**Remote inspection robot with scissor lift**

**Who and why**
- Site security and building inspectors need to look over counters and through windows before anyone walks in.
- The product is a radio-controlled, four-wheel-drive robot that raises a zoom camera on a scissor lift.

**Size and mass**
- At most 700 mm long and 600 mm wide, to pass interior doors.
- At most 650 mm high with the lift down, to fit a van shelf.
- At most 30 kg, for two people to carry.

**Looking**
- Lens at 1.2 m or more above the floor, reached within 40 s.
- A full turn of view, and from straight down to straight up.
- Besides its camera, the lift raises 2.3 kg of instruments and holds 45 N standing still.

**Driving**
- At least 0.9 m/s on the level with the lift down.
- Climbs 15 degree ramps and turns on the spot.
- 80 mm clear under the belly.

**Power and control**
- 24 V system, four hours of mixed driving and watching per charge.
- All motion stops within 1 s of losing the radio link.

**Environment**
- Indoors and outdoors, in rain and on wet ground. No immersion.
- Batteries can be changed without opening the electronics.

**Volume and maker**
- 25 a year, built to order by a small sheet-metal and machine shop.
- No dedicated moulds or press tools. One fitter assembles each robot with hand tools.

---

**What decides the design**

I size the drive for 28.5 kg: an estimated 26.2 kg robot and 2.3 kg of instruments. A 15 degree ramp then takes 28.5 × 9.81 × sin 15° = 72 N. The lift is hardest to move when folded, and the raised robot is easiest to tip.

**1. Three short stages, sunk into the roof**

- Reaching 1.2 m needs about 680 mm of rise from a lens at 520 mm. Two stages working from 5 to 59 degrees fold a little lower and could do it with 453 mm arms, but their tray would be about 500 mm long, past a 450 mm hull. Four stages of shorter arms would fit too, but add another set of loose joints.
- I take three stages with pivots 370 mm apart. From 5 to 59.1 degrees they rise 3 × 370 × (0.858 − 0.087) = 856 mm, which puts the level lens at about 1,376 mm.
- Standing on the roof, the folded robot would be about 631 mm high. That leaves 19 mm and lifts the centre of mass. A trough 60 mm below the roof brings it to 571 mm at the camera's worst tilt.

**2. An actuator that pushes on the middle arms**

- Pulling the lower slider directly needs 179 mm of stroke. An actuator with this one's 172 mm of fixed length would be about 350 mm closed, but the raised slider stands only 211 mm from the tray's rear wall.
- So an in-line actuator sits on the slider rod and pushes a crossbar between the middle arms. 120 mm of stroke does the whole rise, in 120 / 4 = 30 s.
- Folded, the deck moves 22 mm for each millimetre of rod. An effective 5.5 kg (instruments, head, deck and half the linkage) asks 5.5 × 9.81 × 22 = 1,190 N, or about 1,400 N with friction. The actuator gives 2,500 N.
- The crossbar's bushes bear 1,000 N each while swinging. They see 700 N, but 1,250 N at full force, so a current limit holds the folded rod to 1,800 N.
- At that limit the 42CrMo4 crossbar sees 900 N × 22 mm / 92 mm³ = 215 MPa where the taper from its thick middle ends.

**3. Flat arms outside, channels inside**

- The outer arms are 5 mm 6061. The inner ones are folded 2.5 mm 5052 channels, whose webs tie left to right.
- Open channels twist, so cross braces are welded into the lowest and top ones. A tie plate makes up for the web that the actuator's slot removes.
- Plastic bushes turn on stainless sleeves, and the slider rods run in acetal strips. Neither needs oil outdoors.
- A rod tapped at both ends joins the lowest channel's rear pivots. They take the actuator's thrust beside a weld that softens the sheet.

**4. A separate axle for each wheel**

- Skid steering turns on the spot without steering joints.
- Wheels on the gearbox shafts would save the chains. But each carries 70 N, centred 58 mm outside the hull, and kerb knocks come on top, while the gearbox bears only 120 N sideways. So each wheel has a 12 mm axle in two 6001 bearings.
- A chain from 14 to 20 teeth gives 2.7 × 20 / 14 = 3.86 N m, rated at 3.8, and 110 × 14 / 20 = 77 rpm.
- The ramp asks 72 × 0.127 / 4 = 2.3 N m a wheel, plus rolling drag. Turning at a friction of 0.7 asks 49 N × 184 / 296 × 0.127 = 3.9 N m for a short time, and the peak is 6.7.
- At peak the chain pulls 6.7 / 0.0203 = 330 N. An outer bearing 6.4 mm from the chain takes an estimated two thirds and leaves the gearbox about 110 N. That is too near its 120 N to rest on an estimate, so the share must be worked out from the places of the gearbox's own bearings before release; if it is too much, a lower current limit must cut the peak.
- The motor's cage slides in slots to tension the chain.

**5. A sealed tub with its batteries underneath**

- The hull is folded from 3 mm 5052 and welded at the corners. The 2 mm cover closes on foam tape with twelve screws.
- Two 12 V, 7 Ah sealed lead-acid batteries give 24 V. Lithium would be lighter, but the mass limit allows 4.2 kg, and low mass steadies the raised lift.
- The batteries leave downward on a plate with eight screws, so the cover over the electronics stays on. Three vents carry off charging gas: air enters low at the rear and leaves under the roof.

**6. A head that turns and tilts by gears**

- Two standard servos drive 18-tooth pinions, on 58 teeth for pan and 36 for tilt.
- With the camera level with its axis, tilt asks about 0.4 kg × 9.81 × 0.0885 m = 0.35 N m, against 0.6 rated.
- The tilt axis stands 64 mm above the pan base and the lens ring reaches 61 mm, so it clears by 3 mm looking straight down.
- The servos' and shafts' seats are reamed in one jig. That sets the gear centres without adjustment.

**7. One loom up the lift**

- A 6 mm loom follows the arms and deck in twelve clips, loops round the knees and rises through the hollow pan spindle. Pan is limited to half a turn each way, so the cable twists and no slip ring is needed.
- Cables to the cover have slack inside, so it lifts far enough to unplug them.

**Making, at 25 a year**

- Hull, cover, trays, channels and head: laser, brake, TIG where closed, powder coat. Bends need reliefs, and pivot holes are made in a jig after bending or welding.
- Arms: laser-cut, bush seats reamed in one jig, left bare.
- Axles, housings, hubs, sleeves and spindle: turned, with related diameters in one chucking where possible.
- Guide strips: routed from acetal sheet. Pan base: milled. Gears: turned and hobbed.
- Camera shell and cap: printed in ASA, since there are no moulds.
- Bought: wheels, motors, chains, bearings, bushes, actuator, servos, zoom camera, batteries and electronic modules.

**Assembly and service**

1. Press nuts into the hull. Fit drive plates, housings and axles, then motors in their cages, and tension the chains.
2. Fit the rear panel parts and the electronics shelf.
3. Build the head, then the lift stage by stage, with actuator, loom and trays.
4. Screw the lift into the trough from below. Plug in and close the cover.
5. Fit the wheels, then the batteries from below.

To change the actuator, the lift comes out of the trough. Then the crossbar comes out when one middle arm is unscrewed, and the lower slider rod is drawn out sideways.

**Check against the brief**

- Length and width: met, 622 × about 545 mm over the tyres. A hull widened for the brakes may add 600 − 545 = 55 mm.
- Folded height: 571 mm, met if the folded bellows fits under the deck.
- Mass: 24.5 kg specified, 26.2 kg estimated from the pieces. Both are under 30 kg, but without the brakes and bellows, which may add 30 − 26.2 = 3.8 kg at most; weigh the first one.
- Lens height and time: met by calculation, 1,376 mm in 30 s.
- View: met in movement, 360 degrees of pan and 90 degrees of tilt each way. Straight down, the deck or hull fills much of the picture.
- Load on the lift: 2.3 kg moving is within the actuator's force by calculation, and four M4 press-in nuts, 80 × 90 mm apart, hold the instruments behind the head. It sweeps 140 mm round its axis, which leaves 204 + 77 − 140 = 141 mm of deck. Their screws may reach 10 mm below the deck's top, as the slider's sleeves pass 12 mm below it. 45 N at rest puts an estimated 1,700 N on the folded, self-locking rod; test both.
- Speed: met, 77 rpm × π × 0.254 m = 1.02 m/s.
- Ramp and turning: met by torque; grip to be tested.
- Belly clearance: met, 93 mm under the screw heads.
- 24 V: met. Four hours: to be tested. 168 Wh over 4 h allows 42 W on average, less what lead-acid loses at that rate and what the brakes' coils take while driving.
- Link loss: set to 0.5 s; to be tested. Raised, braking from 0.3 m/s at 0.5 m/s² would add 0.6 s and miss 1 s, so the wheels keep to 0.2 m/s: 0.5 + 0.2 / 0.5 = 0.9 s. Lift down, it must brake from 1.02 m/s at 1.02 / 0.5 = 2.04 m/s² or more.
- Rain: to be tested. The hull's joints and the head's hood have seals and the vents are splash-proof, but the linkage is open.
- Battery change: met, with the roof cover closed. The belly is open meanwhile, so it is done in the dry.
- Volume and tooling: met, no moulds or press tools.
- One fitter with hand tools: not shown. The press-in nuts, bearings and bushes need a press; whether a hand-operated one reaches and seats them all has to be tried.

**Weak spots: I accept only the first**

- The raised deck is soft sideways, an estimated 0.5 to 1.9 mm per newton. Full zoom is for standing still.
- Raised and loaded, the robot tips at an estimated 3.5 m/s², or 1 on a 15 degree slope, because the rising deck carries the instruments rearward past the wheels. Above a quarter of the stroke the wheels keep to 0.2 m/s and 0.5 m/s². Beyond 5 degrees a tilt sensor on the control board lets the lift only sink, and holds the wheels until it is down. That leaves 3.5 − 9.81 × sin 5° = 2.6 m/s², or 2.1 if braking hides another 3 degrees from the sensor. Tipping stays open until it is worked out with brakes and bellows and tested on the first robot; if too little is left, the wheelbase must grow.
- There is no wheel brake. Switched off, it can roll, so it is parked on level ground with the lift down. Each motor needs a spring-applied brake that stops and holds 30 kg and the instruments on a 15 degree ramp without power, so with more than 32.3 × 9.81 × sin 15° × 0.127 / 4 = 2.6 N m at its wheel. Opposite motors leave only 348 − 2 × 161.5 = 25 mm between their plugs, so shorter motors or a wider hull must make room; the effect on tipping has to be worked out.
- The scissor is unguarded and no current limit saves a finger. It moves only while the operator holds the key, with people clear. A bellows from trough to deck must keep hands out, yet let out the charging gas that two vents blow into the trough; its folded height and wind load have to be worked out.

**Until it can't roll or pinch**

The model below still lacks the brakes and the bellows. Both hold up its release, as do the open sums on tipping and on the gearbox's side load.

design.py (build123d, millimetres) builds the pieces and their assembly, and ends with product, the parts list, where each made piece names the folder of its shop programs. Its other words: bodies: what moves as one, the first standing still; joins: how the copies of a body hold; joints: a tree, each at 0 in the pose drawn; stops: copies that meet at the end of a range; loops: pins that close a linkage; couples: gears, screws, belts and cables; rolls: how it runs on the floor; cables: drawn only; order: each copy with the way it comes from, and how far; show: about six seconds of the product at work; along: threaded on before the wire is fixed; carries: the load of its use; yearly: how many are made in a year; spec: the ratings, loads, sizes and flows of such a product; drives: what moves each axis; tools: tool points with their payload. Part 1 of 4:

FILE: design.py
"""Four-wheel-drive inspection robot with a three-stage scissor lift and a pan-tilt zoom camera.

x points rearward, y to the robot's right, z up. It stands with the lift folded.
"""

import math

from build123d import *


# ---------------------------------------------------------------- sizes

CLEAR = {3: 3.4, 4: 4.5, 5: 5.5, 8: 9}  # clearance holes, ISO 273 medium
CLOSE = {3: 3.2, 4: 4.2}  # clearance holes that locate
CLINCH = {3: (4.2, 6.3, 1.5), 4: (5.4, 7.9, 2), 5: (6.4, 8.7, 2)}  # clinch nuts: shank, body, height
STANDOFF = {3: 4.2, 5: 7.1}  # clinch standoffs: shank
BUTTON = {3: (5.7, 1.65, 2), 4: (7.6, 2.2, 2.5), 5: (9.5, 2.75, 3)}  # ISO 7380: head, height, key
BUTTON_FLANGE = {4: (9.4, 0.8), 5: (11.8, 1)}  # ISO 7380-2: across, thickness
HEX_HEAD = {8: (13, 5.3)}  # ISO 4017: flats, height
LOCK_NUT = {4: (7, 3.2, 5), 5: (8, 4.7, 6.2), 8: (13, 6.8, 9.2)}  # flats, hexagon, height
FLANGE_NUT = (11.8, 1, 8, 4.4, 7.1)  # DIN 6926 M5: flange, its thickness, flats, hexagon, height
F688, F688_FLANGE, F688_BALLS = (8, 16, 5, 10.6), (18, 1.1), (12, 2.4)  # flanged bearing: bore, outside, width, over the inner ring
PITCH = {3: 0.5, 4: 0.7, 5: 0.8, 6: 1}
LEAD_IN, TIP_CHAMFER = 0.5, 0.3  # chamfer on turned ends and bores; on short journals
GRIP = 0.01  # by which a bearing's seat is tight, M7
BUSH_GRIP, BUSH_FLANGE = 0.04, 1  # plain bushes: oversize in their H7 holes; thickness of the flange
PILOT_PLAY = 0.03  # of a pilot in its reamed hole, or a small journal in its bush
SEAM = 0.2  # between two flanges at a folded corner
RELIEF = 1  # a bend stops this far short of the next one

# Wheels: 3.00-4 tyres on two-part steel rims
TYRE_D, TYRE_W, TYRE_WALL = 254, 80, 5
CROWN_R, TREAD_DEPTH, TREAD_PITCHES, TREAD_ROWS, TREAD_STEP = 48, 2.5, 36, 7, 13.5  # the step is in degrees round the crown
TREAD_BARS = ((19.5, 5), (9, 13.5))  # each block is a cross of two bars
SHOULDER_RIB, SHOULDER_LEAN = (4, 6, 7), 54  # two to each pitch: high, along the tread, across; degrees round the crown
SIDEWALL_RINGS = ((0.12, 1.2), (0.72, 0.7))  # moulded beads: share of the way from shoulder to rim, height
RIM_D, BEAD_D, RIM_W, RIM_WEB_D, RIM_T, RIM_BORE = 125, 100, 54, 90, 1.5, 35
WHEEL_PCD, WHEEL_BOLT = 70, 8
WHEELBASE, TRACK = 368, 464
AXLE_Z = TYRE_D / 2

# Hull
HULL_L, HULL_W, HULL_Z, HULL_T, HULL_R = 450, 348, 99, 3, 4
FLOOR_Z = HULL_Z + HULL_T
CORNER_SEAL = 10  # sealer over the bend reliefs
PANEL_Z, PANEL_HOLE, PANEL_Y = 150, 12.2, {"switch": -45, "fuse": 0, "charge fuse": 45, "socket": 90}  # in the rear wall
PANEL_THREAD, SWITCH, SWITCH_BUSH, SWITCH_PIVOT, SWITCH_TILT = 12, (19, 29, 20), 12, 7.8, 13
FUSE_L, SOCKET_L = 40, 14  # behind the wall's outer face
TAGS = {"switch": (9.5, 6.3, 8), "fuse": (4, 6.3, 7), "socket": (4, 2.2, 4.5)}  # from the axis, width, length
# Charging gas: air comes in low in the rear wall and leaves under both ridges. EN 62485-2 asks 0.94 cm2 each way
VENT_THREAD, VENT_HOLE, VENT_BORE, VENT_L, VENT_LOW, VENT_HIGH = 16, 16.2, 12, 9, (-90, 128), (130, 252)

# Cover
COVER_T, COVER_PLAY, LIP, LIP_HOLE = 2, 0.8, 19, 5.5  # play and oversize holes take up what two welded and coated boxes stray
GASKET, GASKET_GAP = (6, 5), 3.3  # foam tape, and what it is squeezed to; the play of the cover's screws sets it
COVER_X, COVER_Y = HULL_L / 2 + COVER_PLAY + COVER_T, HULL_W / 2 + COVER_PLAY + COVER_T
TOP_Z, RIDGE_X, KNEE_Z = 271, (-63, 147), (205, 200)  # front, rear
ROOF = [(-COVER_X, KNEE_Z[0]), (RIDGE_X[0], TOP_Z), (RIDGE_X[1], TOP_Z), (COVER_X, KNEE_Z[1])]
TROUGH_W, TROUGH_Z = 155, 211
LIP_SCREW_DROP, LIP_SCREW_X, LIP_SCREW_Y = 12.5, (-86, -24, 111), (-147, 0, 147)  # all clear of the tyres
HATCH_AT, HATCH_SIZE, HATCH_T, HATCH_SCREWS, HATCH_OPENING = (-163, 124), (54, 72), 2, (42, 60), (30, 44)
HATCH_SEAL, HATCH_GAP = 1, 0.8  # sheet rubber, and what it is squeezed to
ANTENNA_X, ANTENNA_Y, ANTENNA_TIP_Z, ANTENNA_KNUCKLE, SMA_D = 203, 118, 424, 24, 6.35  # RP-SMA, 1/4-36
LEAD_GLAND, LOOM_GLAND_X, GLAND_H, GLAND_L, GLAND_ROOM = (125, -14), 199, 21, 7, 22  # in the trough's floor, under the lift and beside it

# Wheel drive, along the axle from the hull's outer face
CHAIN_PITCH, CHAIN_ROLLER, CHAIN_PLATE, CHAIN_PIN, CHAIN_LINKS = 6.35, 3.3, 6, 7.9, 34  # roller chain 04C
AXLE_TEETH, MOTOR_TEETH, SPROCKET_T = 20, 14, 2.8
AXLE_SPROCKET, MOTOR_SPROCKET = (28, 16, 4, 8), (20, 11, 5, 4.4)  # hub, length, set screw, and its way from the teeth
AXLE_R, MOTOR_R = (CHAIN_PITCH / 2 / math.sin(math.pi / teeth) for teeth in (AXLE_TEETH, MOTOR_TEETH))
FREE_LINKS = CHAIN_LINKS - (AXLE_TEETH + MOTOR_TEETH) / 2
CHAIN_C = CHAIN_PITCH / 4 * (FREE_LINKS + math.sqrt(FREE_LINKS ** 2 - 2 * ((AXLE_TEETH - MOTOR_TEETH) / math.pi) ** 2))
CHAIN_SLANT = math.degrees(math.asin((AXLE_R - MOTOR_R) / CHAIN_C))  # of each run
CHAIN_RUN = CHAIN_C * math.cos(math.radians(CHAIN_SLANT)) / CHAIN_PITCH  # in pitches
CHAIN_RISE, CHAIN_LAG = 40, 0.1  # slope from axle to motor; pitches by which a roller trails the upper run's start
DRIVE_PLATE_T, DRIVE_PLATE = 2, ((-32, -23), (82, -23), (82, 71), (8, 71), (-32, 43))
AXLE_HOLE = 22
AXLE_BEARING = (12, 28, 8, 17.1)  # 6001: bore, outside, width, over the inner ring
HOUSING_L, HOUSING_D, HOUSING_LIP, HOUSING_FLANGE, HOUSING_PCD = 38, 34, 2, (50, 7), 42
AXLE_D, AXLE_COLLAR, AXLE_TAP = AXLE_BEARING[0], 16, 14
KEY_W, KEY_L, KEY_SEAT, KEY_TOP = 4, 12, 2.5, 7.8  # DIN 6885 A 4 x 4
WHEEL_AT = (TRACK - HULL_W) / 2
HUB_AT = DRIVE_PLATE_T + HOUSING_L - HOUSING_LIP
HUB_D, HUB_FLANGE, HUB_NOSE, HUB_PILOT, HUB_RECESS = 28, (88, 5), 3, 2.5, (26, 4)
HUB_L = WHEEL_AT + RIM_T + HUB_PILOT - HUB_AT
AXLE_END = HUB_AT + HUB_L - HUB_RECESS[1] - 0.5
HUB_WASHER = (20, 3)
MOTOR_D, MOTOR_MOTOR, MOTOR_GEAR, MOTOR_CAN, MOTOR_ENC = 42, 41.8, 50, 67, 14  # planetary gear motor: gearbox and can across; their lengths, and the encoder's
MOTOR_SHAFT, MOTOR_FLAT, MOTOR_CUT, MOTOR_E = 8, 7, 16, 22  # shaft: across, over its flat; lengths of the flat, and from the face
MOTOR_BOSS, MOTOR_BH, MOTOR_PCD, MOTOR_N, MOTOR_MS, MOTOR_DEEP = 25, 2.5, 32, 4, 4, 8  # its face: centring boss and tapped holes
MOTOR_PCD_WIDE = 35  # the face of an IG42, which the plate takes as well
MOTOR_PLUG = (0, -0.2 * MOTOR_MOTOR, -MOTOR_GEAR - MOTOR_CAN - MOTOR_ENC - 4.5)  # mouth of its socket
MOTOR_PLATE, MOTOR_PLATE_T, BEARING_PLATE_T, MOTOR_POSTS, MOTOR_POST_L, TENSION = (44, 64), 3, 5, (28, 52), 15, 3
POSTS_AT = -HULL_T - BEARING_PLATE_T
MOTOR_AT = POSTS_AT - MOTOR_POST_L - MOTOR_PLATE_T
CHAIN_AT = POSTS_AT - 5  # the chain pulls close to the outer bearing, which takes two thirds; the sprockets' hubs point inward
COLLAR_AT = CHAIN_AT + SPROCKET_T / 2
AXLE_START = COLLAR_AT - AXLE_SPROCKET[1] - 1
KEYS_AT = (CHAIN_AT - AXLE_SPROCKET[3] + 1, HUB_AT + 9.5)

# Batteries and electronics
BATTERY = (151, 94, 65)  # 12 V 7 Ah, lying on its side
BELLY_OPENING, BELLY_RIM = (210, 230), 16  # both batteries come out downward on their plate
BELLY = tuple(size + 2 * BELLY_RIM for size in BELLY_OPENING)
BELLY_SCREWS = [(i * (BELLY[0] - BELLY_RIM) / 2, j * (BELLY[1] - BELLY_RIM) / 2) for i in (-1, 0, 1) for j in (-1, 0, 1) if i or j]
BATTERY_Z = HULL_Z - HATCH_GAP
CLAMP_T, CLAMP_W, CLAMP_FOOT, CLAMP_TAB, CLAMP_SCREWS = 2, 60, 22, (50, 24), (184, 36)
PAD_T, PAD_GAP = 6, 4  # foam on the batteries, and what it is squeezed to
SIDE_PAD, SIDE_PAD_GAP = (46, 16, 3), 2  # likewise beside them
SHELF_L, SHELF_Z, SHELF_T, SHELF_FLANGE = 212, 178, 2, 38
SHELF_BOLT_X, SHELF_BOLT_Z, SHELF_POST_L = 95, 206, 6
SHELF_WINDOW, SHELF_WINDOW_AT = (36, 30), ((72, -122), (-72, -122))
BOARD, BOARD_T, BOARD_AT, BOARD_SCREWS, BOARD_POST_L = (110, 90), 1.6, (-35, 0), (100, 80), 8
PLUGS = {"supply": (-10, 37), "radio": (25, 37), "video": (47, 26), "head": (47, 2), "lift": (47, -24), "drive": (30, -37)}  # on the board
EAR_T = 2.5
MODULES = {  # place, pitch of the screws, case
    "Motor controller": ((0, -118), (66, 80), (76, 66, 22)),
    "Converter": ((-55, 118), (40, 66), (58, 54, 24)),
    "Radio": ((45, 118), (70, 70), (90, 58, 24)),
    "Video server": ((68, 25), (36, 70), (48, 58, 20)),
}

# Scissor lift
STAGES, ARM_L, ARM_W, ARM_T, FOLDED = 3, 370, 28, 5, 5  # pivot to pivot; the arms' angle when folded
PIVOT_X, STAGE_H = ARM_L / 2 * math.cos(math.radians(FOLDED)), ARM_L * math.sin(math.radians(FOLDED))
LIFT_T, CHANNEL_W, TRAY_W = 2.5, 81, 116
BASE_L, BASE_H, BASE_END_H, BASE_PIVOT_H, BASE_SCREWS = 416, 45, 37, 27.5, (300, 84)
BASE_STEP = (33, 45)  # between these x the side walls drop to the ends' height, and stay under the loom
TOP_L, TOP_H, TOP_PIVOT_H = 408, 31, 20.5
TOP_NOTCH = (-80, 80, 10)  # in the right wall, over the loom: x, length, height
TOP_WINDOWS = ((-178, 16, 68, 7), (8, 84, 56, 14), (112, 62, 56, 14))  # x, length, width, corner
INSTRUMENT_X, INSTRUMENT_SCREWS = 145, (80, 90)  # M4, behind the head's sweep; the rod sleeves pass 12 below the deck's top
PIVOT_Z = TROUGH_Z + BASE_PIVOT_H
DECK_Z = PIVOT_Z + STAGES * STAGE_H + TOP_PIVOT_H
ARM_BUSH = (8, 10, 6, 15)  # flanged plastic bush: bore, outside, length, flange
PIVOT_BORE, PIVOT_PLAY, PIVOT_COLLAR = 5.1, 0.06, (14, 1.5)
END_PLAY, SIDE_PLAY = 0.3, 0.5  # between turned faces; a side, where folded and coated widths add up
PIVOT_L = PIVOT_COLLAR[1] + ARM_BUSH[2] + END_PLAY
ARM_Y = CHANNEL_W / 2 + PIVOT_COLLAR[1] + BUSH_FLANGE + END_PLAY / 2  # inner face of an outer arm
GUIDE_L, GUIDE_W, GUIDE_T, GUIDE_START, GUIDE_SLOT, GUIDE_TRAVEL = 232, 30, 6, -17, 10.3, (-1.5, 200)
GUIDE_SCREWS = [(-4.5 + 51 * k, y) for k in range(5) for y in (-10.5, 10.5)]
TRAY_SLOT = 11
ROD_D, ROD_PLAY, ROD_TAP, ROD_L = 10, 0.05, 12, TRAY_W + 2 * GUIDE_T + 2 * SIDE_PLAY
SLEEVE_BORE, SLEEVE_GRIP = 10.1, 0.08  # bushes on the slider rods; oversize of the acetal ones in their reamed holes
ROD_SLEEVE, ROD_SLEEVE_COLLAR, ROD_SLEEVE_NOSE = (14, 5), (17, 4), 13  # spigot and collar: across, long; the nose passes the guide's nuts
EYE_BORE, EYE_SLEEVE = 12, 14
ARM_HOLE_X, ARM_HOLE = 110, 6  # spare, on a plain arm's centre line
CROSSBAR_AT, CROSSBAR_NOTCH = (109, 7), 14  # on a middle arm, from its middle
CROSSBAR_BUSH, CROSSBAR_SEAT = (6, 8, 4, 12), 3.5  # flanged steel-backed PTFE bush, and the depth of its blind seat
CROSSBAR_L, CROSSBAR_SWELL = 2 * (ARM_Y - BUSH_FLANGE) - SIDE_PLAY, (28, 44)  # between its shoulders; its thick middle, and over the tapers
JOURNAL_D, JOURNAL_L = CROSSBAR_BUSH[0] - PILOT_PLAY, CROSSBAR_BUSH[2] + END_PLAY
ACTUATOR_D, ACTUATOR_MOTOR, ACTUATOR_TUBE, EYE_D, STROKE = 40, (16, 140), 32, 20, 120
ACTUATOR_SLOT, ACTUATOR_SLOT_END = 44, 128  # in the lowest channel's web
# Open channels twist and let the mast sway: cross braces and a tie plate are TIG welded into them and close them to boxes
BRACE_L, BRACE_T, BRACE_Z, BRACE_CORNER, BRACE_AT = 40, 2, -12, 4, ((0, 150), (2, -110), (2, 150))  # stage and x of each
BRACE_W = CHANNEL_W - 2 * LIFT_T - SEAM
TIE_X = (-40, BRACE_AT[0][1] - BRACE_L / 2 + BRACE_T / 4)  # from behind the actuator's motor to the brace's bend
TIE_NOTCH = (24, 10)  # under the middle pivots' nuts
KNEE_ROD_L, KNEE_ROD_TAP = CHANNEL_W - 2 * LIFT_T, 13  # between the lowest channel's flanges at its rear pivots
BUFFER, BUFFER_X, BUFFER_NUT = (20, 30), 70, (10, 7)  # on the middle channel; the folded lift rests on them
LOOM_D, LOOM_SLEEVE = 6, 11  # the head's cable, and its sleeve round the front knee, too thick to enter the gap beside the arm
CLIP_BASE = (14, 12, 1.5)  # of the clip for the actuator's lead
CLIP_W, CLIP_BAND, CLIP_BEND, CLIP_HOLE = 10, 1.2, 1, 4.4  # the loom's nylon P-clips
CLIP_HX, CLIP_END, CLIP_LEGS = 11, 16, 2 * CLIP_BAND + 0.2  # from the loom to the screw and to the legs' end; over both legs
LOOM_UP, LEAD_UP = CLIP_BAND + LOOM_D / 2, CLIP_BASE[2] + LOOM_D / 2
# The loom keeps 4 above the base tray's wall and below the top tray's, and never dips into the gap between wall and arm
LOWER_CLIPS, UPPER_CLIPS, INNER_CLIP = ((110, 0), (40, 0), (-30, -3), (-100, -8)), ((110, 0), (40, 0), (-30, 0)), (-150, 8)  # screws on the arms
ARM_WINDOW = (-108, 64, 12)  # where the loom passes to the top arm's inner face: x, length, width
CHANNEL_CLIPS, DECK_CLIP_X, DECK_CLIP_TAP = [(x, -15) for x in (-130, 20, 120)], -135, 7  # the last screw goes into the pan base

# Pan
PAN_X, PAN, TILT = -77, -4, 13
PAN_BASE, PAN_BASE_X, PAN_BASE_SCREWS, PAN_BASE_TAP = (96, 82, 12), -96, (76, 62), 9
PAN_BASE_STEP = (0.5, 6)  # its lower layer stands back
MODULE, PINION_TEETH, PAN_TEETH, TILT_TEETH, GEAR_W, BACKLASH = 1, 18, 58, 36, 6, 0.05
PAN_BEARING = (15, 24, 5, 17.9)  # 6802
PAN_HUB, PAN_RIB, PAN_PCD = 30, (22, 10), 42  # the rib lies between the bearings
SPINDLE_BORE, SPINDLE_FLANGE, SPINDLE_STEP, SPINDLE_PILOT, SPINDLE_PCD = 10, (32, 4.5), (17.5, 0.5), 3, 24
SPINDLE_CLIP, CLIP_T, CLIP_GROOVE = (14.3, 2.2, 3.6), 1, 1.1  # DIN 471 15 x 1: groove, ring's width, lugs
SPINDLE_LINER = (8, SPINDLE_BORE, 30, 15)  # flanged plastic bush that guards the loom
SPINDLE_SEAT = 2 * PAN_BEARING[2] + PAN_RIB[1]
GEAR_Z = DECK_Z + PAN_BASE[2] + GEAR_W
HEAD_Z = GEAR_Z + SPINDLE_STEP[1] + SPINDLE_FLANGE[1]

# Head
HEAD_L, HEAD_W, HEAD_H, HEAD_SHOULDER, HEAD_TOP, HOOD_T, HEAD_FLANGE = 92, 96, 76, 54, 56, 1.5, (74, 15)
HOOD = [(-HEAD_L / 2, 0), (-HEAD_L / 2, HEAD_SHOULDER), (-HEAD_TOP / 2, HEAD_H), (HEAD_TOP / 2, HEAD_H), (HEAD_L / 2, HEAD_SHOULDER), (HEAD_L / 2, 0)]
HOOD_SCREW_Y, HOOD_SCREW_Z = 30, 9  # the screws stand above the flange's bend
HOOD_TAPE, HOOD_PLAY = (5, 1.5), 1  # foam tape over the cheeks' edges, and what it is squeezed to
HEAD_CABLE_X, HEAD_CABLE_HOLE, CAMERA_CABLE = 15, 5, 3
TILT_H = 53  # looking straight down, the lens ring passes 3 over the pan base
TILT_PLAY, TILT_SHIM = 0.1, (8.1, 14, 0.5)  # the shim is chosen from 0.1 to 1 to suit the folded and coated frame
TILT_HUB, TILT_PCD, TILT_STEP, TILT_TAP, TILT_FLAT, TILT_GEAR_HUB = 24, 16, (10.4, 0.5), 12, 7.2, (18, 9)
SERVO, SERVO_UP, SERVO_AXIS, SERVO_EARS, SERVO_HOLES = (40.4, 20, 36.7), 10, 10.1, (54.5, 2.5), (49.5, 10)  # standard case
SPLINE_D, SPLINE_AT, PINION_AT, PINION_HUB, PINION_RECESS = 5.9, (9.6, 15.4), 12, (10, 5.5), (7, 4)
# The teeth bind 0.14 too close, and the posts' holes would let a servo stray 0.4. So the pan servo's collar and the spindle are pilots in the head's floor,
# and the tilt pinion runs in a bush beside the shaft's bearing, all reamed in one jig: each centre distance holds to 0.1 without setting
SERVO_COLLAR, PINION_BUSH, PINION_SLEEVE, TILT_POST_D = (13, 1.6), (6, 8, 4, 12), (6.5, 12), 5  # the sleeve's pilot and its whole length
PAN_SERVO_ANGLE, PAN_POST_L, TILT_SERVO_ANGLE, TILT_POST_L = -58, 8, 15, 25
JUNCTION, JUNCTION_AT, JUNCTION_SCREWS = (14, 40, 8), (26, 18), ((0, -16), (0, 16))  # terminal block on the head's floor
CRADLE_L, CRADLE_W, CRADLE_H, CRADLE_CORNER, CRADLE_CHIN = 90, 118, 54.5, -16, -37
TILT_END = CRADLE_W / 2 - LIFT_T
TILT_SHOULDER = HEAD_W / 2 + F688_FLANGE[1]

# Camera, from the tilt axis
CAMERA_X, CAMERA_W, CAMERA_H, CAMERA_R, CAMERA_WALL, LENS_Z = (-58, 39), 52, 57, 7, 2.4, 88.5
BEZEL, BEZEL_SEAM = 7, (0.6, 0.5)  # the seam is a vee: half its width, depth
BEZEL_DOME = ((0, 2.6, 13), (1.5, 1.1, 9.5), (4, 0, CAMERA_R))  # sections: behind the face, inside the body's outline, corner
LENS_RING, WINDOW, LENS_D = (46, 3), (38, 2), 33
FOOT_X, FOOT_W = (-33, 29), 30
CAP, CAP_RIB, CAP_SPIGOT, CAP_PLAY, CAP_SCREW = (18, 46, 47), (12, 2, 0.7), 11, 0.2, (6.5, 10)
CAP_INSIDE = (CAMERA_W - 2 * (CAMERA_WALL + CAP_PLAY), CAMERA_H - 2 * (CAMERA_WALL + CAP_PLAY))
CAP_CORD, CAP_GROOVE, CAP_GROOVE_AT = 2, (2.4, 1.3), 2  # O-ring, squeezed by a quarter; the groove's front flank slopes, to print
LAMP_X, LAMP_W, LAMP_H, LAMP_SLOPE, LED_D, LED_Y = (-48, 36), 25, 14, 11, 9, 6
LAMP_FRAME = (4, 28)
BLOCK, BLOCK_X = (76, 44, 49), -49  # zoom block camera
CAMERA_SCREWS = [(x, y) for x in (-2, 22) for y in (-10, 10)]
CAMERA_CABLE_X, CAMERA_SLOT, CAMERA_SPIGOT = 10, 6, 10  # the cable bends aside in the foot, whose spigot lines the cradle's slot
CAMERA_FLOOR = LENS_Z - CAMERA_H / 2

FOOT = (Align.CENTER, Align.CENTER, Align.MIN)
HANG = (Align.CENTER, Align.CENTER, Align.MAX)
SIDES = (-1, 1)


# ---------------------------------------------------------------- geometry that several pieces share


def facing(at, z, x=None):
    """The place at a point whose z axis points the given way."""
    return Location(Plane(origin=at, z_dir=z, x_dir=x))


def corners(length, width):
    return [(i * length / 2, j * width / 2) for i in SIDES for j in SIDES]


def ring_of(diameter, count, start=0):
    angles = [math.radians(start + 360 * k / count) for k in range(count)]
    return [(diameter / 2 * math.cos(a), diameter / 2 * math.sin(a)) for a in angles]


def shifted(points, distance):
    """A polyline moved to its right, with mitred corners."""
    ways = [(Vector(b) - Vector(a)).normalized() for a, b in zip(points, points[1:])]
    normals = [Vector(w.Y, -w.X) for w in ways]
    pairs = zip(normals[:1] + normals, normals + normals[-1:])
    moved = [Vector(p) + (a + b) * (distance / (1 + a.dot(b))) for p, (a, b) in zip(points, pairs)]
    return [(p.X, p.Y) for p in moved]


def strip(points, t):
    """Section of a sheet bent to an inside radius of one thickness; the metal lies right of the points."""
    other = shifted(points, t)
    with BuildSketch(mode=Mode.PRIVATE) as section:
        Polygon(*points, *other[::-1], align=None)
        for a, b, c, twin in zip(points, points[1:], points[2:], other[1:]):
            turns_right = (Vector(b) - Vector(a)).cross(Vector(c) - Vector(b)).Z < 0
            inside, outside = (twin, b) if turns_right else (b, twin)
            fillet(section.vertices().sort_by_distance((*inside, 0))[0], t)
            fillet(section.vertices().sort_by_distance((*outside, 0))[0], 2 * t)
    return section.sketch


def bend(corner, out, up, length, t, r=None):
    """Adds a right-angle bend about the middle of an outer corner: the sheet arrives along out and leaves along up."""
    reach, out, up = (r or t) + t, Vector(out), Vector(up)
    start = Vector(corner) - out * reach
    section = Plane(origin=start + up * (t / 2), x_dir=up, z_dir=out) * Face.make_rect(t, length)
    revolve(section, Axis(start + up * reach, out.cross(up)), 90)


def side_plane(y):
    """The plane at y in which a sketch's axes are x and z; it extrudes toward -y."""
    return Plane.XZ.offset(-y)


def wall_plane(side, half_width, t):
    """The plane from which a side wall of thickness t is extruded."""
    return side_plane(side * (half_width - t / 2) + t / 2)


def bore(places, diameter, depth):
    """Cuts holes along -z of each place."""
    hole = Solid.make_cylinder(diameter / 2, depth, Plane.XY.offset(-depth))
    add([hole.moved(place) for place in places], mode=Mode.SUBTRACT)


def turned(points):
    """Revolves a profile of (radius, z) about z."""
    revolve(Plane.XZ * Face(Wire.make_polygon(points)), Axis.Z)


def involute_gear(teeth):
    """Outline of a 20 degree spur gear, with a tooth on +x."""
    pitch = MODULE * teeth / 2
    base, tip, root = pitch * math.cos(math.radians(20)), pitch + MODULE, pitch - 1.25 * MODULE

    def involute(r):
        return math.tan(math.acos(base / r)) - math.acos(base / r)

    def point(r, tooth, side):
        half = (math.pi * MODULE / 2 - BACKLASH) / (2 * pitch) + involute(pitch) - involute(max(r, base))
        angle = 2 * math.pi * tooth / teeth + side * half
        return r * math.cos(angle), r * math.sin(angle)

    low = max(base, root)
    with BuildSketch(mode=Mode.PRIVATE) as gear:
        with BuildLine():
            for k in range(teeth):
                for side in SIDES:
                    ThreePointArc(point(low, k, side), point(pitch, k, side), point(tip, k, side))
                    if root < base:
                        Line(point(root, k, side), point(base, k, side))
                Line(point(tip, k, -1), point(tip, k, 1))
                Line(point(root, k, 1), point(root, k + 1, -1))
        make_face()
    return gear.sketch


# ---------------------------------------------------------------- places


def on_roof(x, y, below=0):
    """The place on the cover at x, y, with z pointing out of it, or so far under its outer face."""
    a, b = next((a, b) for a, b in zip(ROOF, ROOF[1:]) if x <= b[0])
    along = Vector(b[0] - a[0], 0, b[1] - a[1]).normalized()
    at = Vector(x, y, a[1] + (x - a[0]) * along.Z / along.X)
    return facing(at, (-along.Z, 0, along.X), along) * Pos(0, 0, -below)


def roof_x(z, end, below=0):
    """Where the front (-1) or rear (1) slope, or a line so far under it, has the height z."""
    line = shifted(ROOF, below)
    a, b = line[:2] if end < 0 else line[2:]
    return a[0] + (z - a[1]) * (b[0] - a[0]) / (b[1] - a[1])


def lip_screws(inset=0):
    """The cover's screws, on the lip's outer face or so far inside it."""
    drops = [on_roof(x, 0, LIP_SCREW_DROP).position for x in LIP_SCREW_X]
    places = [facing((p.X, s * COVER_Y, p.Z), (0, s, 0)) for s in SIDES for p in drops]
    places += [facing((e * COVER_X, y, knee - LIP_SCREW_DROP), (e, 0, 0)) for e, knee in zip(SIDES, KNEE_Z) for y in LIP_SCREW_Y]
    return [place * Pos(0, 0, -inset) for place in places]


def at(frames, points, z=0):
    """Each of the points in each of the frames."""
    return [frame * Pos(x, y, z) for frame in frames for x, y in points]


def moved(places, z, flip=False):
    """The places shifted along their z axes, and perhaps turned over."""
    return [place * Location((0, 0, z), (180 * flip, 0, 0)) for place in places]


ORIGIN = [Location()]
CORNERS = [(end, side) for end in SIDES for side in SIDES]
WHEELS = ["front left", "front right", "rear left", "rear right"]
RISE = math.radians(CHAIN_RISE)
DRIVES = [facing((e * WHEELBASE / 2, s * HULL_W / 2, AXLE_Z), (0, s, 0), (-e * math.cos(RISE), 0, math.sin(RISE))) for e, s in CORNERS]
DRIVE_PLATES = [facing((e * WHEELBASE / 2, s * (HULL_W + DRIVE_PLATE_T) / 2, AXLE_Z), (0, e, 0), (-e, 0, 0)) for e, s in CORNERS]
AXLE_TOOTH, MOTOR_TOOTH = 360 / AXLE_TEETH, 360 / MOTOR_TEETH
AXLES = [drive * Rot(0, 0, 90 - CHAIN_SLANT + (CHAIN_LAG - teeth) * AXLE_TOOTH) for drive, teeth in zip(DRIVES, (3, 7, 10, 7))]
MOTORS = [drive * Pos(CHAIN_C, 0, MOTOR_AT) for drive in DRIVES]
ROTORS = [motor * Rot(0, 0, 90 - CHAIN_SLANT + (CHAIN_LAG + CHAIN_RUN) % 1 * MOTOR_TOOTH) for motor in MOTORS]
BEARING_PLATES = moved(MOTORS, POSTS_AT - MOTOR_AT)
HOUSING_HOLES = ring_of(HOUSING_PCD, 3, 60)
POST_HOLES = [(CHAIN_C + x, y) for x, y in corners(*MOTOR_POSTS)]
MOTOR_HOLES, WHEEL_HOLES = ring_of(MOTOR_PCD, MOTOR_N, 45), ring_of(WHEEL_PCD, 4, 45)
HULL_NUTS = lip_screws(COVER_T + COVER_PLAY) + at(DRIVES, HOUSING_HOLES) + moved(at(ORIGIN, BELLY_SCREWS, HULL_Z), 0, flip=True)

HULL_CORNERS = [facing((e * (HULL_L / 2 - HULL_T), s * (HULL_W / 2 - HULL_T), FLOOR_Z), (0, 0, 1), (-(e + s) / 2, (e - s) / 2, 0)) for e, s in CORNERS]
SHELF_BOLTS = [facing((e * SHELF_BOLT_X, s * HULL_W / 2, SHELF_BOLT_Z), (0, s, 0)) for e, s in CORNERS]
SHELF_Y = HULL_W / 2 - HULL_T - SHELF_POST_L + SHELF_T
SHELF_TOP = SHELF_Z + SHELF_T
CLAMP_FEET = at(ORIGIN, corners(*CLAMP_SCREWS), BATTERY_Z + CLAMP_T)
SIDE_PADS = [facing((x * (BATTERY[0] / 2 + SIDE_PAD_GAP), y * (BATTERY[1] + SIDE_PAD_GAP), BATTERY_Z + BATTERY[2] - SIDE_PAD[1] / 2 - 1), (-x, -y, 0), (y, -x, 0))
             for x, y in ((-1, 0), (1, 0), (0, -1), (0, 1))]
PANEL = {name: facing((HULL_L / 2, y, PANEL_Z), (1, 0, 0), (0, 1, 0)) for name, y in PANEL_Y.items()}
VENTS = [facing((HULL_L / 2, *VENT_LOW), (1, 0, 0), (0, 1, 0)), *[facing((VENT_HIGH[0], s * TROUGH_W / 2, VENT_HIGH[1]), (0, -s, 0), (1, 0, 0)) for s in SIDES]]
SWITCH_LEVER = PANEL["switch"] * Location((0, 0, SWITCH_PIVOT - HULL_T), (-SWITCH_TILT, 0, 0))
MODULE_SCREWS = [Pos(x + u, y + v, SHELF_TOP) for (x, y), pitch, _ in MODULES.values() for u, v in corners(*pitch)]
BOARD_POSTS = at([Pos(*BOARD_AT)], corners(*BOARD_SCREWS), SHELF_Z)
BOARD_Z = SHELF_Z + BOARD_POST_L
HATCH = on_roof(*HATCH_AT)
ANTENNAS = [on_roof(ANTENNA_X, s * ANTENNA_Y) for s in SIDES]
GLANDS = [Pos(*LEAD_GLAND, TROUGH_Z), Location((LOOM_GLAND_X, -(TRAY_W + TROUGH_W) / 4, TROUGH_Z), (0, 0, 30))]
LIFT_FEET = at(ORIGIN, corners(*BASE_SCREWS), TROUGH_Z)

CHANNELS = [Location((0, 0, PIVOT_Z + (k + 0.5) * STAGE_H), (0, -FOLDED, 0)) for k in range(STAGES)]
ARM_FRAMES = [Location((0, 0, PIVOT_Z + (k + 0.5) * STAGE_H), (0, FOLDED, 0)) for k in range(STAGES)]
BRACES = [CHANNELS[k] * Pos(x, 0, BRACE_Z) for k, x in BRACE_AT]
ARMS = [frame * Location((0, s * (ARM_Y + ARM_T / 2), 0), (90, 0, 0)) for frame in ARM_FRAMES for s in SIDES]
ARM_BUSHES = [frame * facing((e * ARM_L / 2, s * ARM_Y, 0), (0, -s, 0)) for frame in ARM_FRAMES for s in SIDES for e in (-1, 0, 1)]
# The pivots on the channels: stage, and front (-1), middle (0) or rear (1)
CHANNEL_PIVOTS = [(0, 0), (0, 1), (1, -1), (1, 0), (1, 1), (2, -1), (2, 0)]
PIVOTS = [CHANNELS[k] * facing((e * ARM_L / 2, s * CHANNEL_W / 2, 0), (0, s, 0)) for k, e in CHANNEL_PIVOTS for s in SIDES]
KNEE_PIVOTS = (3, 4)  # counted from 1: these screw into the knee rod, the others have nuts
NUT_PIVOTS = [n for n in range(1, len(PIVOTS) + 1) if n not in KNEE_PIVOTS]
KNEE_ROD = CHANNELS[0] * facing((ARM_L / 2, 0, 0), (0, 1, 0), (1, 0, 0))
TOP_PIVOT_Z = PIVOT_Z + STAGES * STAGE_H
TRAY_PIVOTS = [facing((x, s * TRAY_W / 2, z), (0, s, 0)) for x, z in ((PIVOT_X, PIVOT_Z), (-PIVOT_X, TOP_PIVOT_Z)) for s in SIDES]
SLIDER_AT = [(-PIVOT_X, 0, PIVOT_Z), (PIVOT_X, 0, TOP_PIVOT_Z)]
SLIDERS = [facing(point, (0, 1, 0), (1, 0, 0)) for point in SLIDER_AT]
GUIDES = [facing((x, s * TRAY_W / 2, z), (0, s, 0), (-x, 0, 0)) for x, _, z in SLIDER_AT for s in SIDES]
GUIDE_NUTS = moved(at(GUIDES, GUIDE_SCREWS), -LIFT_T, flip=True)
CROSSBAR = ARM_FRAMES[1] * facing((CROSSBAR_AT[0], 0, CROSSBAR_AT[1]), (0, 1, 0), (1, 0, 0))
PUSH = CROSSBAR.position - Vector(SLIDER_AT[0])
ACTUATOR = facing(SLIDER_AT[0], PUSH, (0, 1, 0))
CROSSBAR_BUSHES = [CROSSBAR * Location((0, 0, s * ARM_Y), (90 + 90 * s, 0, 0)) for s in SIDES]
ROD_ENDS = [slider * Location((0, 0, s * ROD_L / 2), (90 - 90 * s, 0, 0)) for slider in SLIDERS for s in SIDES]
ROD_SLEEVES, EYE_SLEEVES = moved(ROD_ENDS, (CHANNEL_W - ROD_L) / 2), moved(ROD_ENDS[:2], (EYE_D - ROD_L) / 2)
BUFFERS = [CHANNELS[1] * Pos(e * BUFFER_X, 0, ARM_W / 2) for e in SIDES]
# The loom's clips, each at its screw with y toward the loom
CLIPS = [
    *[ARM_FRAMES[0] * facing((x, -ARM_Y - ARM_T, z), (0, -1, 0), (1, 0, 0)) for x, z in LOWER_CLIPS],
    *[CHANNELS[1] * facing((x, y, ARM_W / 2 - LIFT_T), (0, 0, -1), (1, 0, 0)) for x, y in CHANNEL_CLIPS],
    *[ARM_FRAMES[2] * facing((x, ARM_Y + ARM_T, z), (0, 1, 0), (1, 0, 0)) for x, z in UPPER_CLIPS],
    ARM_FRAMES[2] * facing((INNER_CLIP[0], ARM_Y, INNER_CLIP[1]), (0, -1, 0), (-1, 0, 0)),
    facing((DECK_CLIP_X, 0, DECK_Z - LIFT_T), (0, 0, -1), (1, 0, 0)),
]
CLIP_NUTS = at(CHANNELS[1:2], CHANNEL_CLIPS, ARM_W / 2)
LEAD_CLIP = facing((50, -22, TROUGH_Z + LIFT_T), (0, 0, 1), (-1, 0, 0))

PAN_MESH, TILT_MESH = MODULE * (PAN_TEETH + PINION_TEETH) / 2, MODULE * (TILT_TEETH + PINION_TEETH) / 2
PAN_HOLES, SPINDLE_HOLES, TILT_HOLES = ring_of(PAN_PCD, 3, 60), ring_of(SPINDLE_PCD, 4, 45), ring_of(TILT_PCD, 3)
PAN_AXIS = Pos(PAN_X, 0, GEAR_Z)
HEAD = Location((PAN_X, 0, HEAD_Z), (0, 0, PAN))
CRADLE = HEAD * Location((0, 0, TILT_H), (0, TILT, 0))
SERVO_SCREWS = [(SERVO_AXIS - SERVO[0] / 2 + x, y) for x, y in corners(*SERVO_HOLES)]
PAN_SERVO = facing((*ring_of(2 * PAN_MESH, 1, PAN_SERVO_ANGLE)[0], LIFT_T + PAN_POST_L + SERVO_EARS[1]), (0, 0, -1), (1, 0, 0))
TILT_SERVO_X, TILT_SERVO_Z = ring_of(2 * TILT_MESH, 1, 180 + TILT_SERVO_ANGLE)[0]
TILT_SERVO = facing((TILT_SERVO_X, HEAD_W / 2 - LIFT_T - TILT_POST_L - SERVO_EARS[1], TILT_H + TILT_SERVO_Z), (0, 1, 0), (0, 0, 1))
PINION_SEAT = TILT_SERVO * Location((0, 0, SERVO_EARS[1] + TILT_POST_L), (180, 0, 0))  # on the right cheek's inner face
PINION_FLOOR = PINION_AT + PINION_HUB[1] + GEAR_W - PINION_RECESS[1]
TILT_SHAFT = CRADLE * facing((0, 0, 0), (0, 1, 0), (1, 0, 0))
TILT_GEAR_AT = TILT_SERVO.position.Y + PINION_AT + PINION_HUB[1]
TILT_CHEEKS = [facing((0, s * HEAD_W / 2, TILT_H), (0, s, 0)) for s in SIDES]
HOOD_SCREWS = [facing((e * HEAD_L / 2, s * HOOD_SCREW_Y, HOOD_SCREW_Z), (e, 0, 0)) for e, s in CORNERS]
JUNCTION_HOLES = at([Pos(*JUNCTION_AT)], JUNCTION_SCREWS, LIFT_T)
LENS = facing((CAMERA_X[0] - LENS_RING[1], 0, LENS_Z), (-1, 0, 0))
LEDS = [facing((LAMP_X[0], s * LED_Y, LENS_Z + (CAMERA_H + LAMP_H) / 2), (-1, 0, 0)) for s in SIDES]
CAP_SCREWS = [facing((CAMERA_X[1] - CAP_SCREW[0], s * CAP_SCREW[1], CAMERA_FLOOR), (0, 0, -1)) for s in SIDES]


def pinion_turn(gear, teeth, servo):
    """The place of a servo's output at which its pinion meshes with the gear."""
    to_pinion, to_gear = (gear.inverse() * servo).position, (servo.inverse() * gear).position
    passed = math.degrees(math.atan2(to_pinion.Y, to_pinion.X)) * teeth / 360 % 1
    same_way = Plane(gear).z_dir.dot(Plane(servo).z_dir)
    return servo * Rot(0, 0, math.degrees(math.atan2(to_gear.Y, to_gear.X)) + same_way * (passed - 0.5) * 360 / PINION_TEETH)


SERVOS = [HEAD * PAN_SERVO, HEAD * TILT_SERVO]
TILT_GEAR = TILT_SHAFT * Pos(0, 0, TILT_GEAR_AT)
OUTPUTS = [pinion_turn(PAN_AXIS, PAN_TEETH, SERVOS[0]), pinion_turn(TILT_GEAR, TILT_TEETH, SERVOS[1])]


# ---------------------------------------------------------------- hull and cover


def make_hull():
    """A tub folded from one blank. Its corners are welded tight and ground flush; the seams are drawn open."""
    reach, rim = HULL_R + HULL_T, COVER_T + GASKET_GAP
    line = shifted(ROOF, rim)
    ends = [(e * HULL_L / 2, a[1] + (e * HULL_L / 2 - a[0]) * (b[1] - a[1]) / (b[0] - a[0])) for e, (a, b) in zip(SIDES, (line[:2], line[2:]))]
    with BuildPart() as hull:
        with BuildSketch(Plane.XY.offset(HULL_Z)) as floor:
            Rectangle(HULL_L - 2 * reach, HULL_W - 2 * reach)
            with Locations(*corners(HULL_L - 2 * reach, HULL_W - 2 * reach)):
                Circle(2 * RELIEF, mode=Mode.SUBTRACT)
            RectangleRounded(*BELLY_OPENING, 10, mode=Mode.SUBTRACT)
        extrude(amount=HULL_T)
        for s, (_, top) in zip(SIDES, ends):
            bend((0, s * HULL_W / 2, HULL_Z), (0, s, 0), (0, 0, 1), HULL_L - 2 * reach - 4 * RELIEF, HULL_T, HULL_R)
            with BuildSketch(wall_plane(s, HULL_W / 2, HULL_T)):
                Polygon((-HULL_L / 2, HULL_Z + reach), (HULL_L / 2, HULL_Z + reach), ends[1], line[2], line[1], ends[0], align=None)
            extrude(amount=HULL_T)
            bend((s * HULL_L / 2, 0, HULL_Z), (s, 0, 0), (0, 0, 1), HULL_W - 2 * reach - 4 * RELIEF, HULL_T, HULL_R)
            with Locations((s * (HULL_L - HULL_T) / 2, 0, HULL_Z + reach)):
                Box(HULL_T, HULL_W - 2 * (HULL_T + SEAM), top - HULL_Z - reach, align=FOOT)
        bore(DRIVES, AXLE_HOLE, HULL_T)
        with BuildSketch(*[Plane(drive) for drive in DRIVES]):  # the motors slide in these to tension the chains
            with Locations(*POST_HOLES):
                SlotCenterToCenter(TENSION, CLEAR[4])
        extrude(amount=-HULL_T, mode=Mode.SUBTRACT)
        bore(HULL_NUTS, CLINCH[4][0], HULL_T)
        bore(SHELF_BOLTS, CLEAR[5], HULL_T)
        bore(PANEL.values(), PANEL_HOLE, HULL_T)
        bore(VENTS[:1], VENT_HOLE, HULL_T)
    return hull.part


def make_battery_plate():
    """Closes the hull from below, and carries both batteries on z = 0."""
    with BuildPart() as plate:
        with BuildSketch():
            RectangleRounded(*BELLY, BELLY_RIM / 2)
            with Locations(*BELLY_SCREWS, *corners(*CLAMP_SCREWS)):
                Circle(CLEAR[4] / 2, mode=Mode.SUBTRACT)
        extrude(amount=-HULL_T)
    return plate.part


def make_battery_seal():
    with BuildPart() as seal:
        with BuildSketch():
            RectangleRounded(*BELLY, BELLY_RIM / 2)
            RectangleRounded(*BELLY_OPENING, 10, mode=Mode.SUBTRACT)
            with Locations(*BELLY_SCREWS):
                Circle(CLEAR[4] / 2, mode=Mode.SUBTRACT)
        extrude(amount=HATCH_SEAL)
    return seal.part


def make_corner_seal():
    """A dab of sealer in the inside corner at the origin."""
    with BuildPart() as seal:
        Box(CORNER_SEAL, CORNER_SEAL, CORNER_SEAL, align=Align.MIN)
        low = seal.edges().group_by(Axis.Z)[0]
        fillet([low.sort_by(Axis.X)[0], low.sort_by(Axis.Y)[0]], HULL_R)
        split(bisect_by=Plane((CORNER_SEAL, CORNER_SEAL, 1), z_dir=(1, 1, 1)), keep=Keep.BOTTOM)
    return seal.part


def make_cover():
    """Front slope, flat and rear slope with a lip all round, and a slot from the rear that the trough is welded into."""
    reach = 2 * COVER_T
    outline = [(-COVER_X, KNEE_Z[0] - LIP), *ROOF, (COVER_X, KNEE_Z[1] - LIP)]
    tangent, hem = shifted(outline, reach)[1:-1], shifted(ROOF, LIP)
    with BuildPart() as cover:
        extrude(Plane.XZ * strip(outline, COVER_T), COVER_Y - reach, both=True)
        for k in range(3):
            a, b = (Vector(x, 0, z) for x, z in tangent[k:k + 2])
            along = (b - a).normalized()
            down = Vector(along.Z, 0, -along.X)
            first, last = a + along * RELIEF, b - along * RELIEF
            low = [Vector(x, 0, z) + along * (e * SEAM / 2) for (x, z), e in zip(hem[k:k + 2], (1, -1))]
            if k == 0:
                low[0] += along * ((first.X - low[0].X) / along.X)
            if k == 2:
                low[1] += along * ((last.X - low[1].X) / along.X)
            for s in SIDES:
                bend((a + b) / 2 - down * reach + Vector(0, s * COVER_Y, 0), (0, s, 0), down, (last - first).length, COVER_T)
                with BuildSketch(wall_plane(s, COVER_Y, COVER_T)):
                    Polygon(*[(p.X, p.Z) for p in (low[0], low[1], last, first)], align=None)
                extrude(amount=COVER_T)
        for e, knee in zip(SIDES, KNEE_Z):  # the end lips run out to the corners
            with Locations((e * (COVER_X - COVER_T / 2), 0, knee - LIP)):
                Box(COVER_T, 2 * COVER_Y, LIP - reach, align=FOOT)
        with Locations(on_roof(roof_x(TROUGH_Z, -1), 0)):
            Box(2 * HULL_L, TROUGH_W, HULL_L, align=(Align.MIN, Align.CENTER, Align.CENTER), mode=Mode.SUBTRACT)
        with BuildSketch(Plane(HATCH)):
            RectangleRounded(*HATCH_OPENING, 5)
        extrude(amount=-COVER_T, mode=Mode.SUBTRACT)
        bore(at([HATCH], corners(*HATCH_SCREWS)), CLINCH[3][0], COVER_T)
        bore(lip_screws(), LIP_HOLE, COVER_T)
        bore(ANTENNAS, 6.5, COVER_T)
    return cover.part


def make_trough_floor():
    """Its tail carries on the cover's rear slope and lip."""
    front = on_roof(roof_x(TROUGH_Z, -1), 0, COVER_T).position.X + SEAM / 2
    section = [(front, TROUGH_Z), (roof_x(TROUGH_Z, 1), TROUGH_Z), ROOF[-1], (COVER_X, KNEE_Z[1] - LIP)]
    with BuildPart() as floor:
        extrude(Plane.XZ * strip(section, COVER_T), (TROUGH_W - SEAM) / 2, both=True)
        with Locations((0, 0, TROUGH_Z)):  # ledges that the walls stand on
            Box(-2 * (roof_x(TROUGH_Z, -1, COVER_T) + 1), TROUGH_W + 6 * COVER_T, COVER_T, align=HANG)
        bore(LIFT_FEET, CLEAR[5], COVER_T)
        bore(GLANDS, PANEL_HOLE, COVER_T)
        bore(lip_screws(), LIP_HOLE, COVER_T)
    return floor.part


def make_trough_wall():
    line, toe = shifted(ROOF, COVER_T), TROUGH_Z + 1
    front, rear = (roof_x(toe, e, COVER_T) for e in SIDES)
    with BuildPart() as wall:
        with BuildSketch() as outline:
            Polygon((front, TROUGH_Z), (rear, TROUGH_Z), (rear, toe), line[2], line[1], (front, toe), align=None)
            fillet(outline.vertices().group_by(Axis.Y)[-1], COVER_T)
            with Locations(VENT_HIGH):
                Circle(VENT_HOLE / 2, mode=Mode.SUBTRACT)
        extrude(amount=COVER_T / 2, both=True)
    return wall.part

def make_gasket():
    """Foam tape in the corner of the cover's lip, on the hull's rim."""
    (width, thick), x, y = GASKET, COVER_X - COVER_T, COVER_Y - COVER_T
    front, rear = ((roof_x(knee - thick, e), knee - thick) for e, knee in zip(SIDES, KNEE_Z))
    roof = [front, *ROOF[1:-1], rear]
    with BuildPart() as gasket:
        with BuildSketch(Plane.XZ) as section:
            Polygon(*shifted(roof, COVER_T), *shifted(roof, COVER_T + thick)[::-1], align=None)
            fillet(section.vertices().group_by(Axis.Y)[-1], COVER_T)
        extrude(amount=y, both=True)
        with BuildSketch():
            Rectangle(2 * x, 2 * y)
            Rectangle(2 * (x - width), 2 * (y - width), mode=Mode.SUBTRACT)
        extrude(amount=TOP_Z, mode=Mode.INTERSECT)
    return gasket.part


def make_hatch():
    with BuildPart() as hatch:
        with BuildSketch():
            RectangleRounded(*HATCH_SIZE, 3)
            with Locations(*corners(*HATCH_SCREWS)):
                Circle(CLEAR[3] / 2, mode=Mode.SUBTRACT)
        extrude(amount=HATCH_T)
    return hatch.part


def make_hatch_seal():
    with BuildPart() as seal:
        with BuildSketch():
            RectangleRounded(*HATCH_SIZE, 3)
            RectangleRounded(*HATCH_OPENING, 5, mode=Mode.SUBTRACT)
            with Locations(*corners(*HATCH_SCREWS)):
                Circle(CLEAR[3] / 2, mode=Mode.SUBTRACT)
        extrude(amount=HATCH_SEAL)
    return seal.part


def make_shelf():
    """Carries the electronics and ties the hull's sides together."""
    with BuildPart() as shelf:
        section = [(SHELF_Y, SHELF_Z + SHELF_FLANGE), (SHELF_Y, SHELF_Z), (-SHELF_Y, SHELF_Z), (-SHELF_Y, SHELF_Z + SHELF_FLANGE)]
        extrude(Plane.YZ * strip(section, SHELF_T), SHELF_L / 2, both=True)
        fillet(shelf.edges().filter_by(Axis.Y).group_by(Axis.Z)[-1], 4)
        with BuildSketch(Plane.XY.offset(SHELF_Z)):
            with Locations(*SHELF_WINDOW_AT):
                RectangleRounded(*SHELF_WINDOW, 8)
        extrude(amount=SHELF_T, mode=Mode.SUBTRACT)
        bore(moved(SHELF_BOLTS, SHELF_Y - HULL_W / 2), STANDOFF[5], SHELF_T)
        bore(MODULE_SCREWS, CLINCH[3][0], SHELF_T)
        bore(moved(BOARD_POSTS, SHELF_T), STANDOFF[3], SHELF_T)
    return shelf.part


def make_battery_clamp():
    """A strap over both batteries, with a tab at each side."""
    x, y, top = BATTERY[0] / 2 + SIDE_PAD_GAP + CLAMP_T, BATTERY[1] + SIDE_PAD_GAP + CLAMP_T, BATTERY[2] + PAD_GAP + CLAMP_T
    with BuildPart() as clamp:
        section = [(-x - CLAMP_FOOT, CLAMP_T), (-x, CLAMP_T), (-x, top), (x, top), (x, CLAMP_T), (x + CLAMP_FOOT, CLAMP_T)]
        extrude(Plane.XZ * strip(section, CLAMP_T), CLAMP_W / 2, both=True)
        section = [(-y, top - CLAMP_TAB[1]), (-y, top), (y, top), (y, top - CLAMP_TAB[1])]
        extrude(Plane.YZ * strip(section, CLAMP_T), CLAMP_TAB[0] / 2, both=True)
        bore(at(ORIGIN, corners(*CLAMP_SCREWS), CLAMP_T), CLEAR[4], CLAMP_T)
    return clamp.part


def make_control_board():
    """Microcontroller, tilt sensor, lift driver, lamp switch and regulators."""
    with BuildPart() as board:
        with BuildSketch():
            Rectangle(*BOARD)
            with Locations(*corners(*BOARD_SCREWS)):
                Circle(CLOSE[3] / 2, mode=Mode.SUBTRACT)
        extrude(amount=BOARD_T)
    return board.part


# ---------------------------------------------------------------- wheel drive


def make_drive_plate():
    """Stiffens the hull's side under the axle housing and the motor's posts."""
    with BuildPart() as plate:
        with BuildSketch() as outline:
            Polygon(*DRIVE_PLATE, align=None)
            fillet(outline.vertices(), 3)
            Circle(AXLE_HOLE / 2, mode=Mode.SUBTRACT)
            with Locations(*at([Rot(0, 0, CHAIN_RISE)], HOUSING_HOLES)):
                Circle(CLEAR[4] / 2, mode=Mode.SUBTRACT)
            with Locations(*at([Rot(0, 0, CHAIN_RISE)], POST_HOLES)):
                SlotCenterToCenter(TENSION, CLEAR[4], mode=Mode.SUBTRACT)
        extrude(amount=DRIVE_PLATE_T / 2, both=True)
    return plate.part


def cage_plate(hole):
    """Outline of the two plates that the motor's posts hold apart."""
    with BuildSketch(mode=Mode.PRIVATE) as outline:
        RectangleRounded(*MOTOR_PLATE, 5)
        Circle(hole / 2, mode=Mode.SUBTRACT)
        with Locations(*corners(*MOTOR_POSTS)):
            Circle(CLEAR[4] / 2, mode=Mode.SUBTRACT)
    return outline.sketch


def make_motor_plate():
    """The boss centres the motor; its screws stand in notches."""
    with BuildPart() as plate:
        with BuildSketch():
            add(cage_plate(MOTOR_BOSS + 0.2))
            with PolarLocations(0, 2, 45, 180):
                SlotCenterToCenter(MOTOR_PCD_WIDE, CLOSE[4], mode=Mode.SUBTRACT)
        extrude(amount=MOTOR_PLATE_T)
    return plate.part


def make_bearing_plate():
    """Carries the motor shaft's tip, and covers the slots in the hull. The shaft lines it up before its screws are drawn."""
    with BuildPart() as plate:
        extrude(cage_plate(F688[1] - GRIP), BEARING_PLATE_T)
    return plate.part


def make_axle_housing():
    """Takes two 6001 bearings from the flange's side."""
    c, seat, lip, nose, (flange, thick) = LEAD_IN, (AXLE_BEARING[1] - GRIP) / 2, AXLE_HOLE / 2, HOUSING_D / 2, HOUSING_FLANGE
    with BuildPart() as housing:
        turned([(seat + c, 0), (flange / 2 - c, 0), (flange / 2, c), (flange / 2, thick), (nose, thick), (nose, HOUSING_L - c), (nose - c, HOUSING_L),
                (lip, HOUSING_L), (lip, HOUSING_L - HOUSING_LIP), (seat, HOUSING_L - HOUSING_LIP), (seat, c)])
        bore(at(ORIGIN, HOUSING_HOLES, thick), CLEAR[4], thick)
    return housing.part


def spacer(inside, outside, length):
    with BuildPart() as tube:
        Cylinder(outside / 2, length, align=FOOT)
        Hole(inside / 2)
    return tube.part


def make_axle_spacer():
    """Between the bearings' inner rings."""
    return spacer(AXLE_D + 0.2, AXLE_COLLAR - 0.5, HOUSING_L - HOUSING_LIP - 2 * AXLE_BEARING[2])


def make_axle():
    """The end screw draws hub, bearings and spacer against its collar."""
    c, r, collar = LEAD_IN, AXLE_D / 2, AXLE_COLLAR / 2
    with BuildPart() as axle:
        turned([(0, AXLE_START), (r - c, AXLE_START), (r, AXLE_START + c), (r, COLLAR_AT), (collar, COLLAR_AT), (collar, DRIVE_PLATE_T),
                (r, DRIVE_PLATE_T), (r, AXLE_END - c), (r - c, AXLE_END), (0, AXLE_END)])
        with BuildSketch(Plane.YZ.offset(r - KEY_SEAT)):
            with Locations(*[(0, z) for z in KEYS_AT]):
                SlotOverall(KEY_L, KEY_W, rotation=90)
        extrude(amount=KEY_SEAT, mode=Mode.SUBTRACT)
        bore([Pos(0, 0, AXLE_END)], 4, AXLE_TAP)
    return axle.part


def make_hub():
    c, r, pilot, (flange, thick), (recess, deep) = LEAD_IN, AXLE_D / 2, RIM_BORE / 2 - 0.1, HUB_FLANGE, HUB_RECESS
    face = WHEEL_AT - RIM_T - HUB_AT
    with BuildPart() as hub:
        turned([(r + c, 0), (AXLE_COLLAR / 2 + c, 0), (AXLE_COLLAR / 2 + c, HUB_NOSE), (HUB_D / 2, HUB_NOSE), (HUB_D / 2, face - thick), (flange / 2, face - thick),
                (flange / 2, face), (pilot, face), (pilot, HUB_L - c), (pilot - c, HUB_L), (recess / 2, HUB_L), (recess / 2, HUB_L - deep), (r, HUB_L - deep), (r, c)])
        Box(KEY_TOP, KEY_W, HUB_L, align=(Align.MIN, Align.CENTER, Align.MIN), mode=Mode.SUBTRACT)
        bore(at(ORIGIN, WHEEL_HOLES, face), CLEAR[WHEEL_BOLT], thick)
    return hub.part


def make_hub_washer():
    """Thick enough to span the hub's bore without dishing."""
    return spacer(CLEAR[4], *HUB_WASHER)


# ---------------------------------------------------------------- scissor lift


def tray(length, height, end_height, up):
    """An open box folded from its floor on z = 0; up is 1 if the walls stand, -1 if they hang.

    Its corners are welded shut and ground round; the seams are drawn open.
    """
    reach = 2 * LIFT_T
    with BuildPart(mode=Mode.PRIVATE) as box:
        with BuildSketch():
            Rectangle(length - 2 * reach, TRAY_W - 2 * reach)
            with Locations(*corners(length - 2 * reach, TRAY_W - 2 * reach)):
                Circle(1.5 * RELIEF, mode=Mode.SUBTRACT)
        extrude(amount=up * LIFT_T)
        for s in SIDES:
            bend((0, s * TRAY_W / 2, 0), (0, s, 0), (0, 0, up), length - 2 * reach - 3 * RELIEF, LIFT_T)
            with BuildSketch(wall_plane(s, TRAY_W / 2, LIFT_T)) as wall:
                with Locations((0, up * (height + reach) / 2)):
                    Rectangle(length, height - reach)
                if height > end_height:
                    fillet(wall.vertices().group_by(Axis.Y)[-1], height - end_height - 1)
            extrude(amount=LIFT_T)
            bend((s * length / 2, 0, 0), (s, 0, 0), (0, 0, up), TRAY_W - 2 * reach - 3 * RELIEF, LIFT_T)
            with Locations((s * (length - LIFT_T) / 2, 0, up * (end_height + reach) / 2)):
                Box(LIFT_T, TRAY_W - 2 * (LIFT_T + SEAM), end_height - reach)
    return box.part


def guide_way(guides, floor_z):
    """Cuts the slot and the clinch nuts' holes behind each guide strip into a tray."""
    places = [Pos(0, 0, -floor_z) * guide for guide in guides]
    with BuildSketch(*[Plane(place) for place in places], mode=Mode.PRIVATE) as slots:
        with Locations((sum(GUIDE_TRAVEL) / 2, 0)):
            SlotCenterToCenter(GUIDE_TRAVEL[1] - GUIDE_TRAVEL[0], TRAY_SLOT)
    extrude(slots.sketch, -LIFT_T, mode=Mode.SUBTRACT)
    bore(at(places, GUIDE_SCREWS), CLINCH[3][0], LIFT_T)


def make_base_tray():
    with BuildPart() as base:
        add(tray(BASE_L, BASE_H, BASE_END_H, 1))
        guide_way(GUIDES[:2], TROUGH_Z)
        bore([Pos(0, 0, -TROUGH_Z) * pivot for pivot in TRAY_PIVOTS[:2]], PIVOT_BORE, LIFT_T)
        bore(at(ORIGIN, corners(*BASE_SCREWS), LIFT_T), CLINCH[5][0], LIFT_T)
        bore([Pos(*LEAD_GLAND, LIFT_T)], GLAND_ROOM, LIFT_T)
        with BuildSketch(Plane.XZ):
            Polygon((BASE_STEP[0], BASE_H), (BASE_STEP[1], BASE_END_H), (BASE_L / 2, BASE_END_H), (BASE_L / 2, BASE_H), align=None)
        extrude(amount=TRAY_W / 2, both=True, mode=Mode.SUBTRACT)
    return base.part
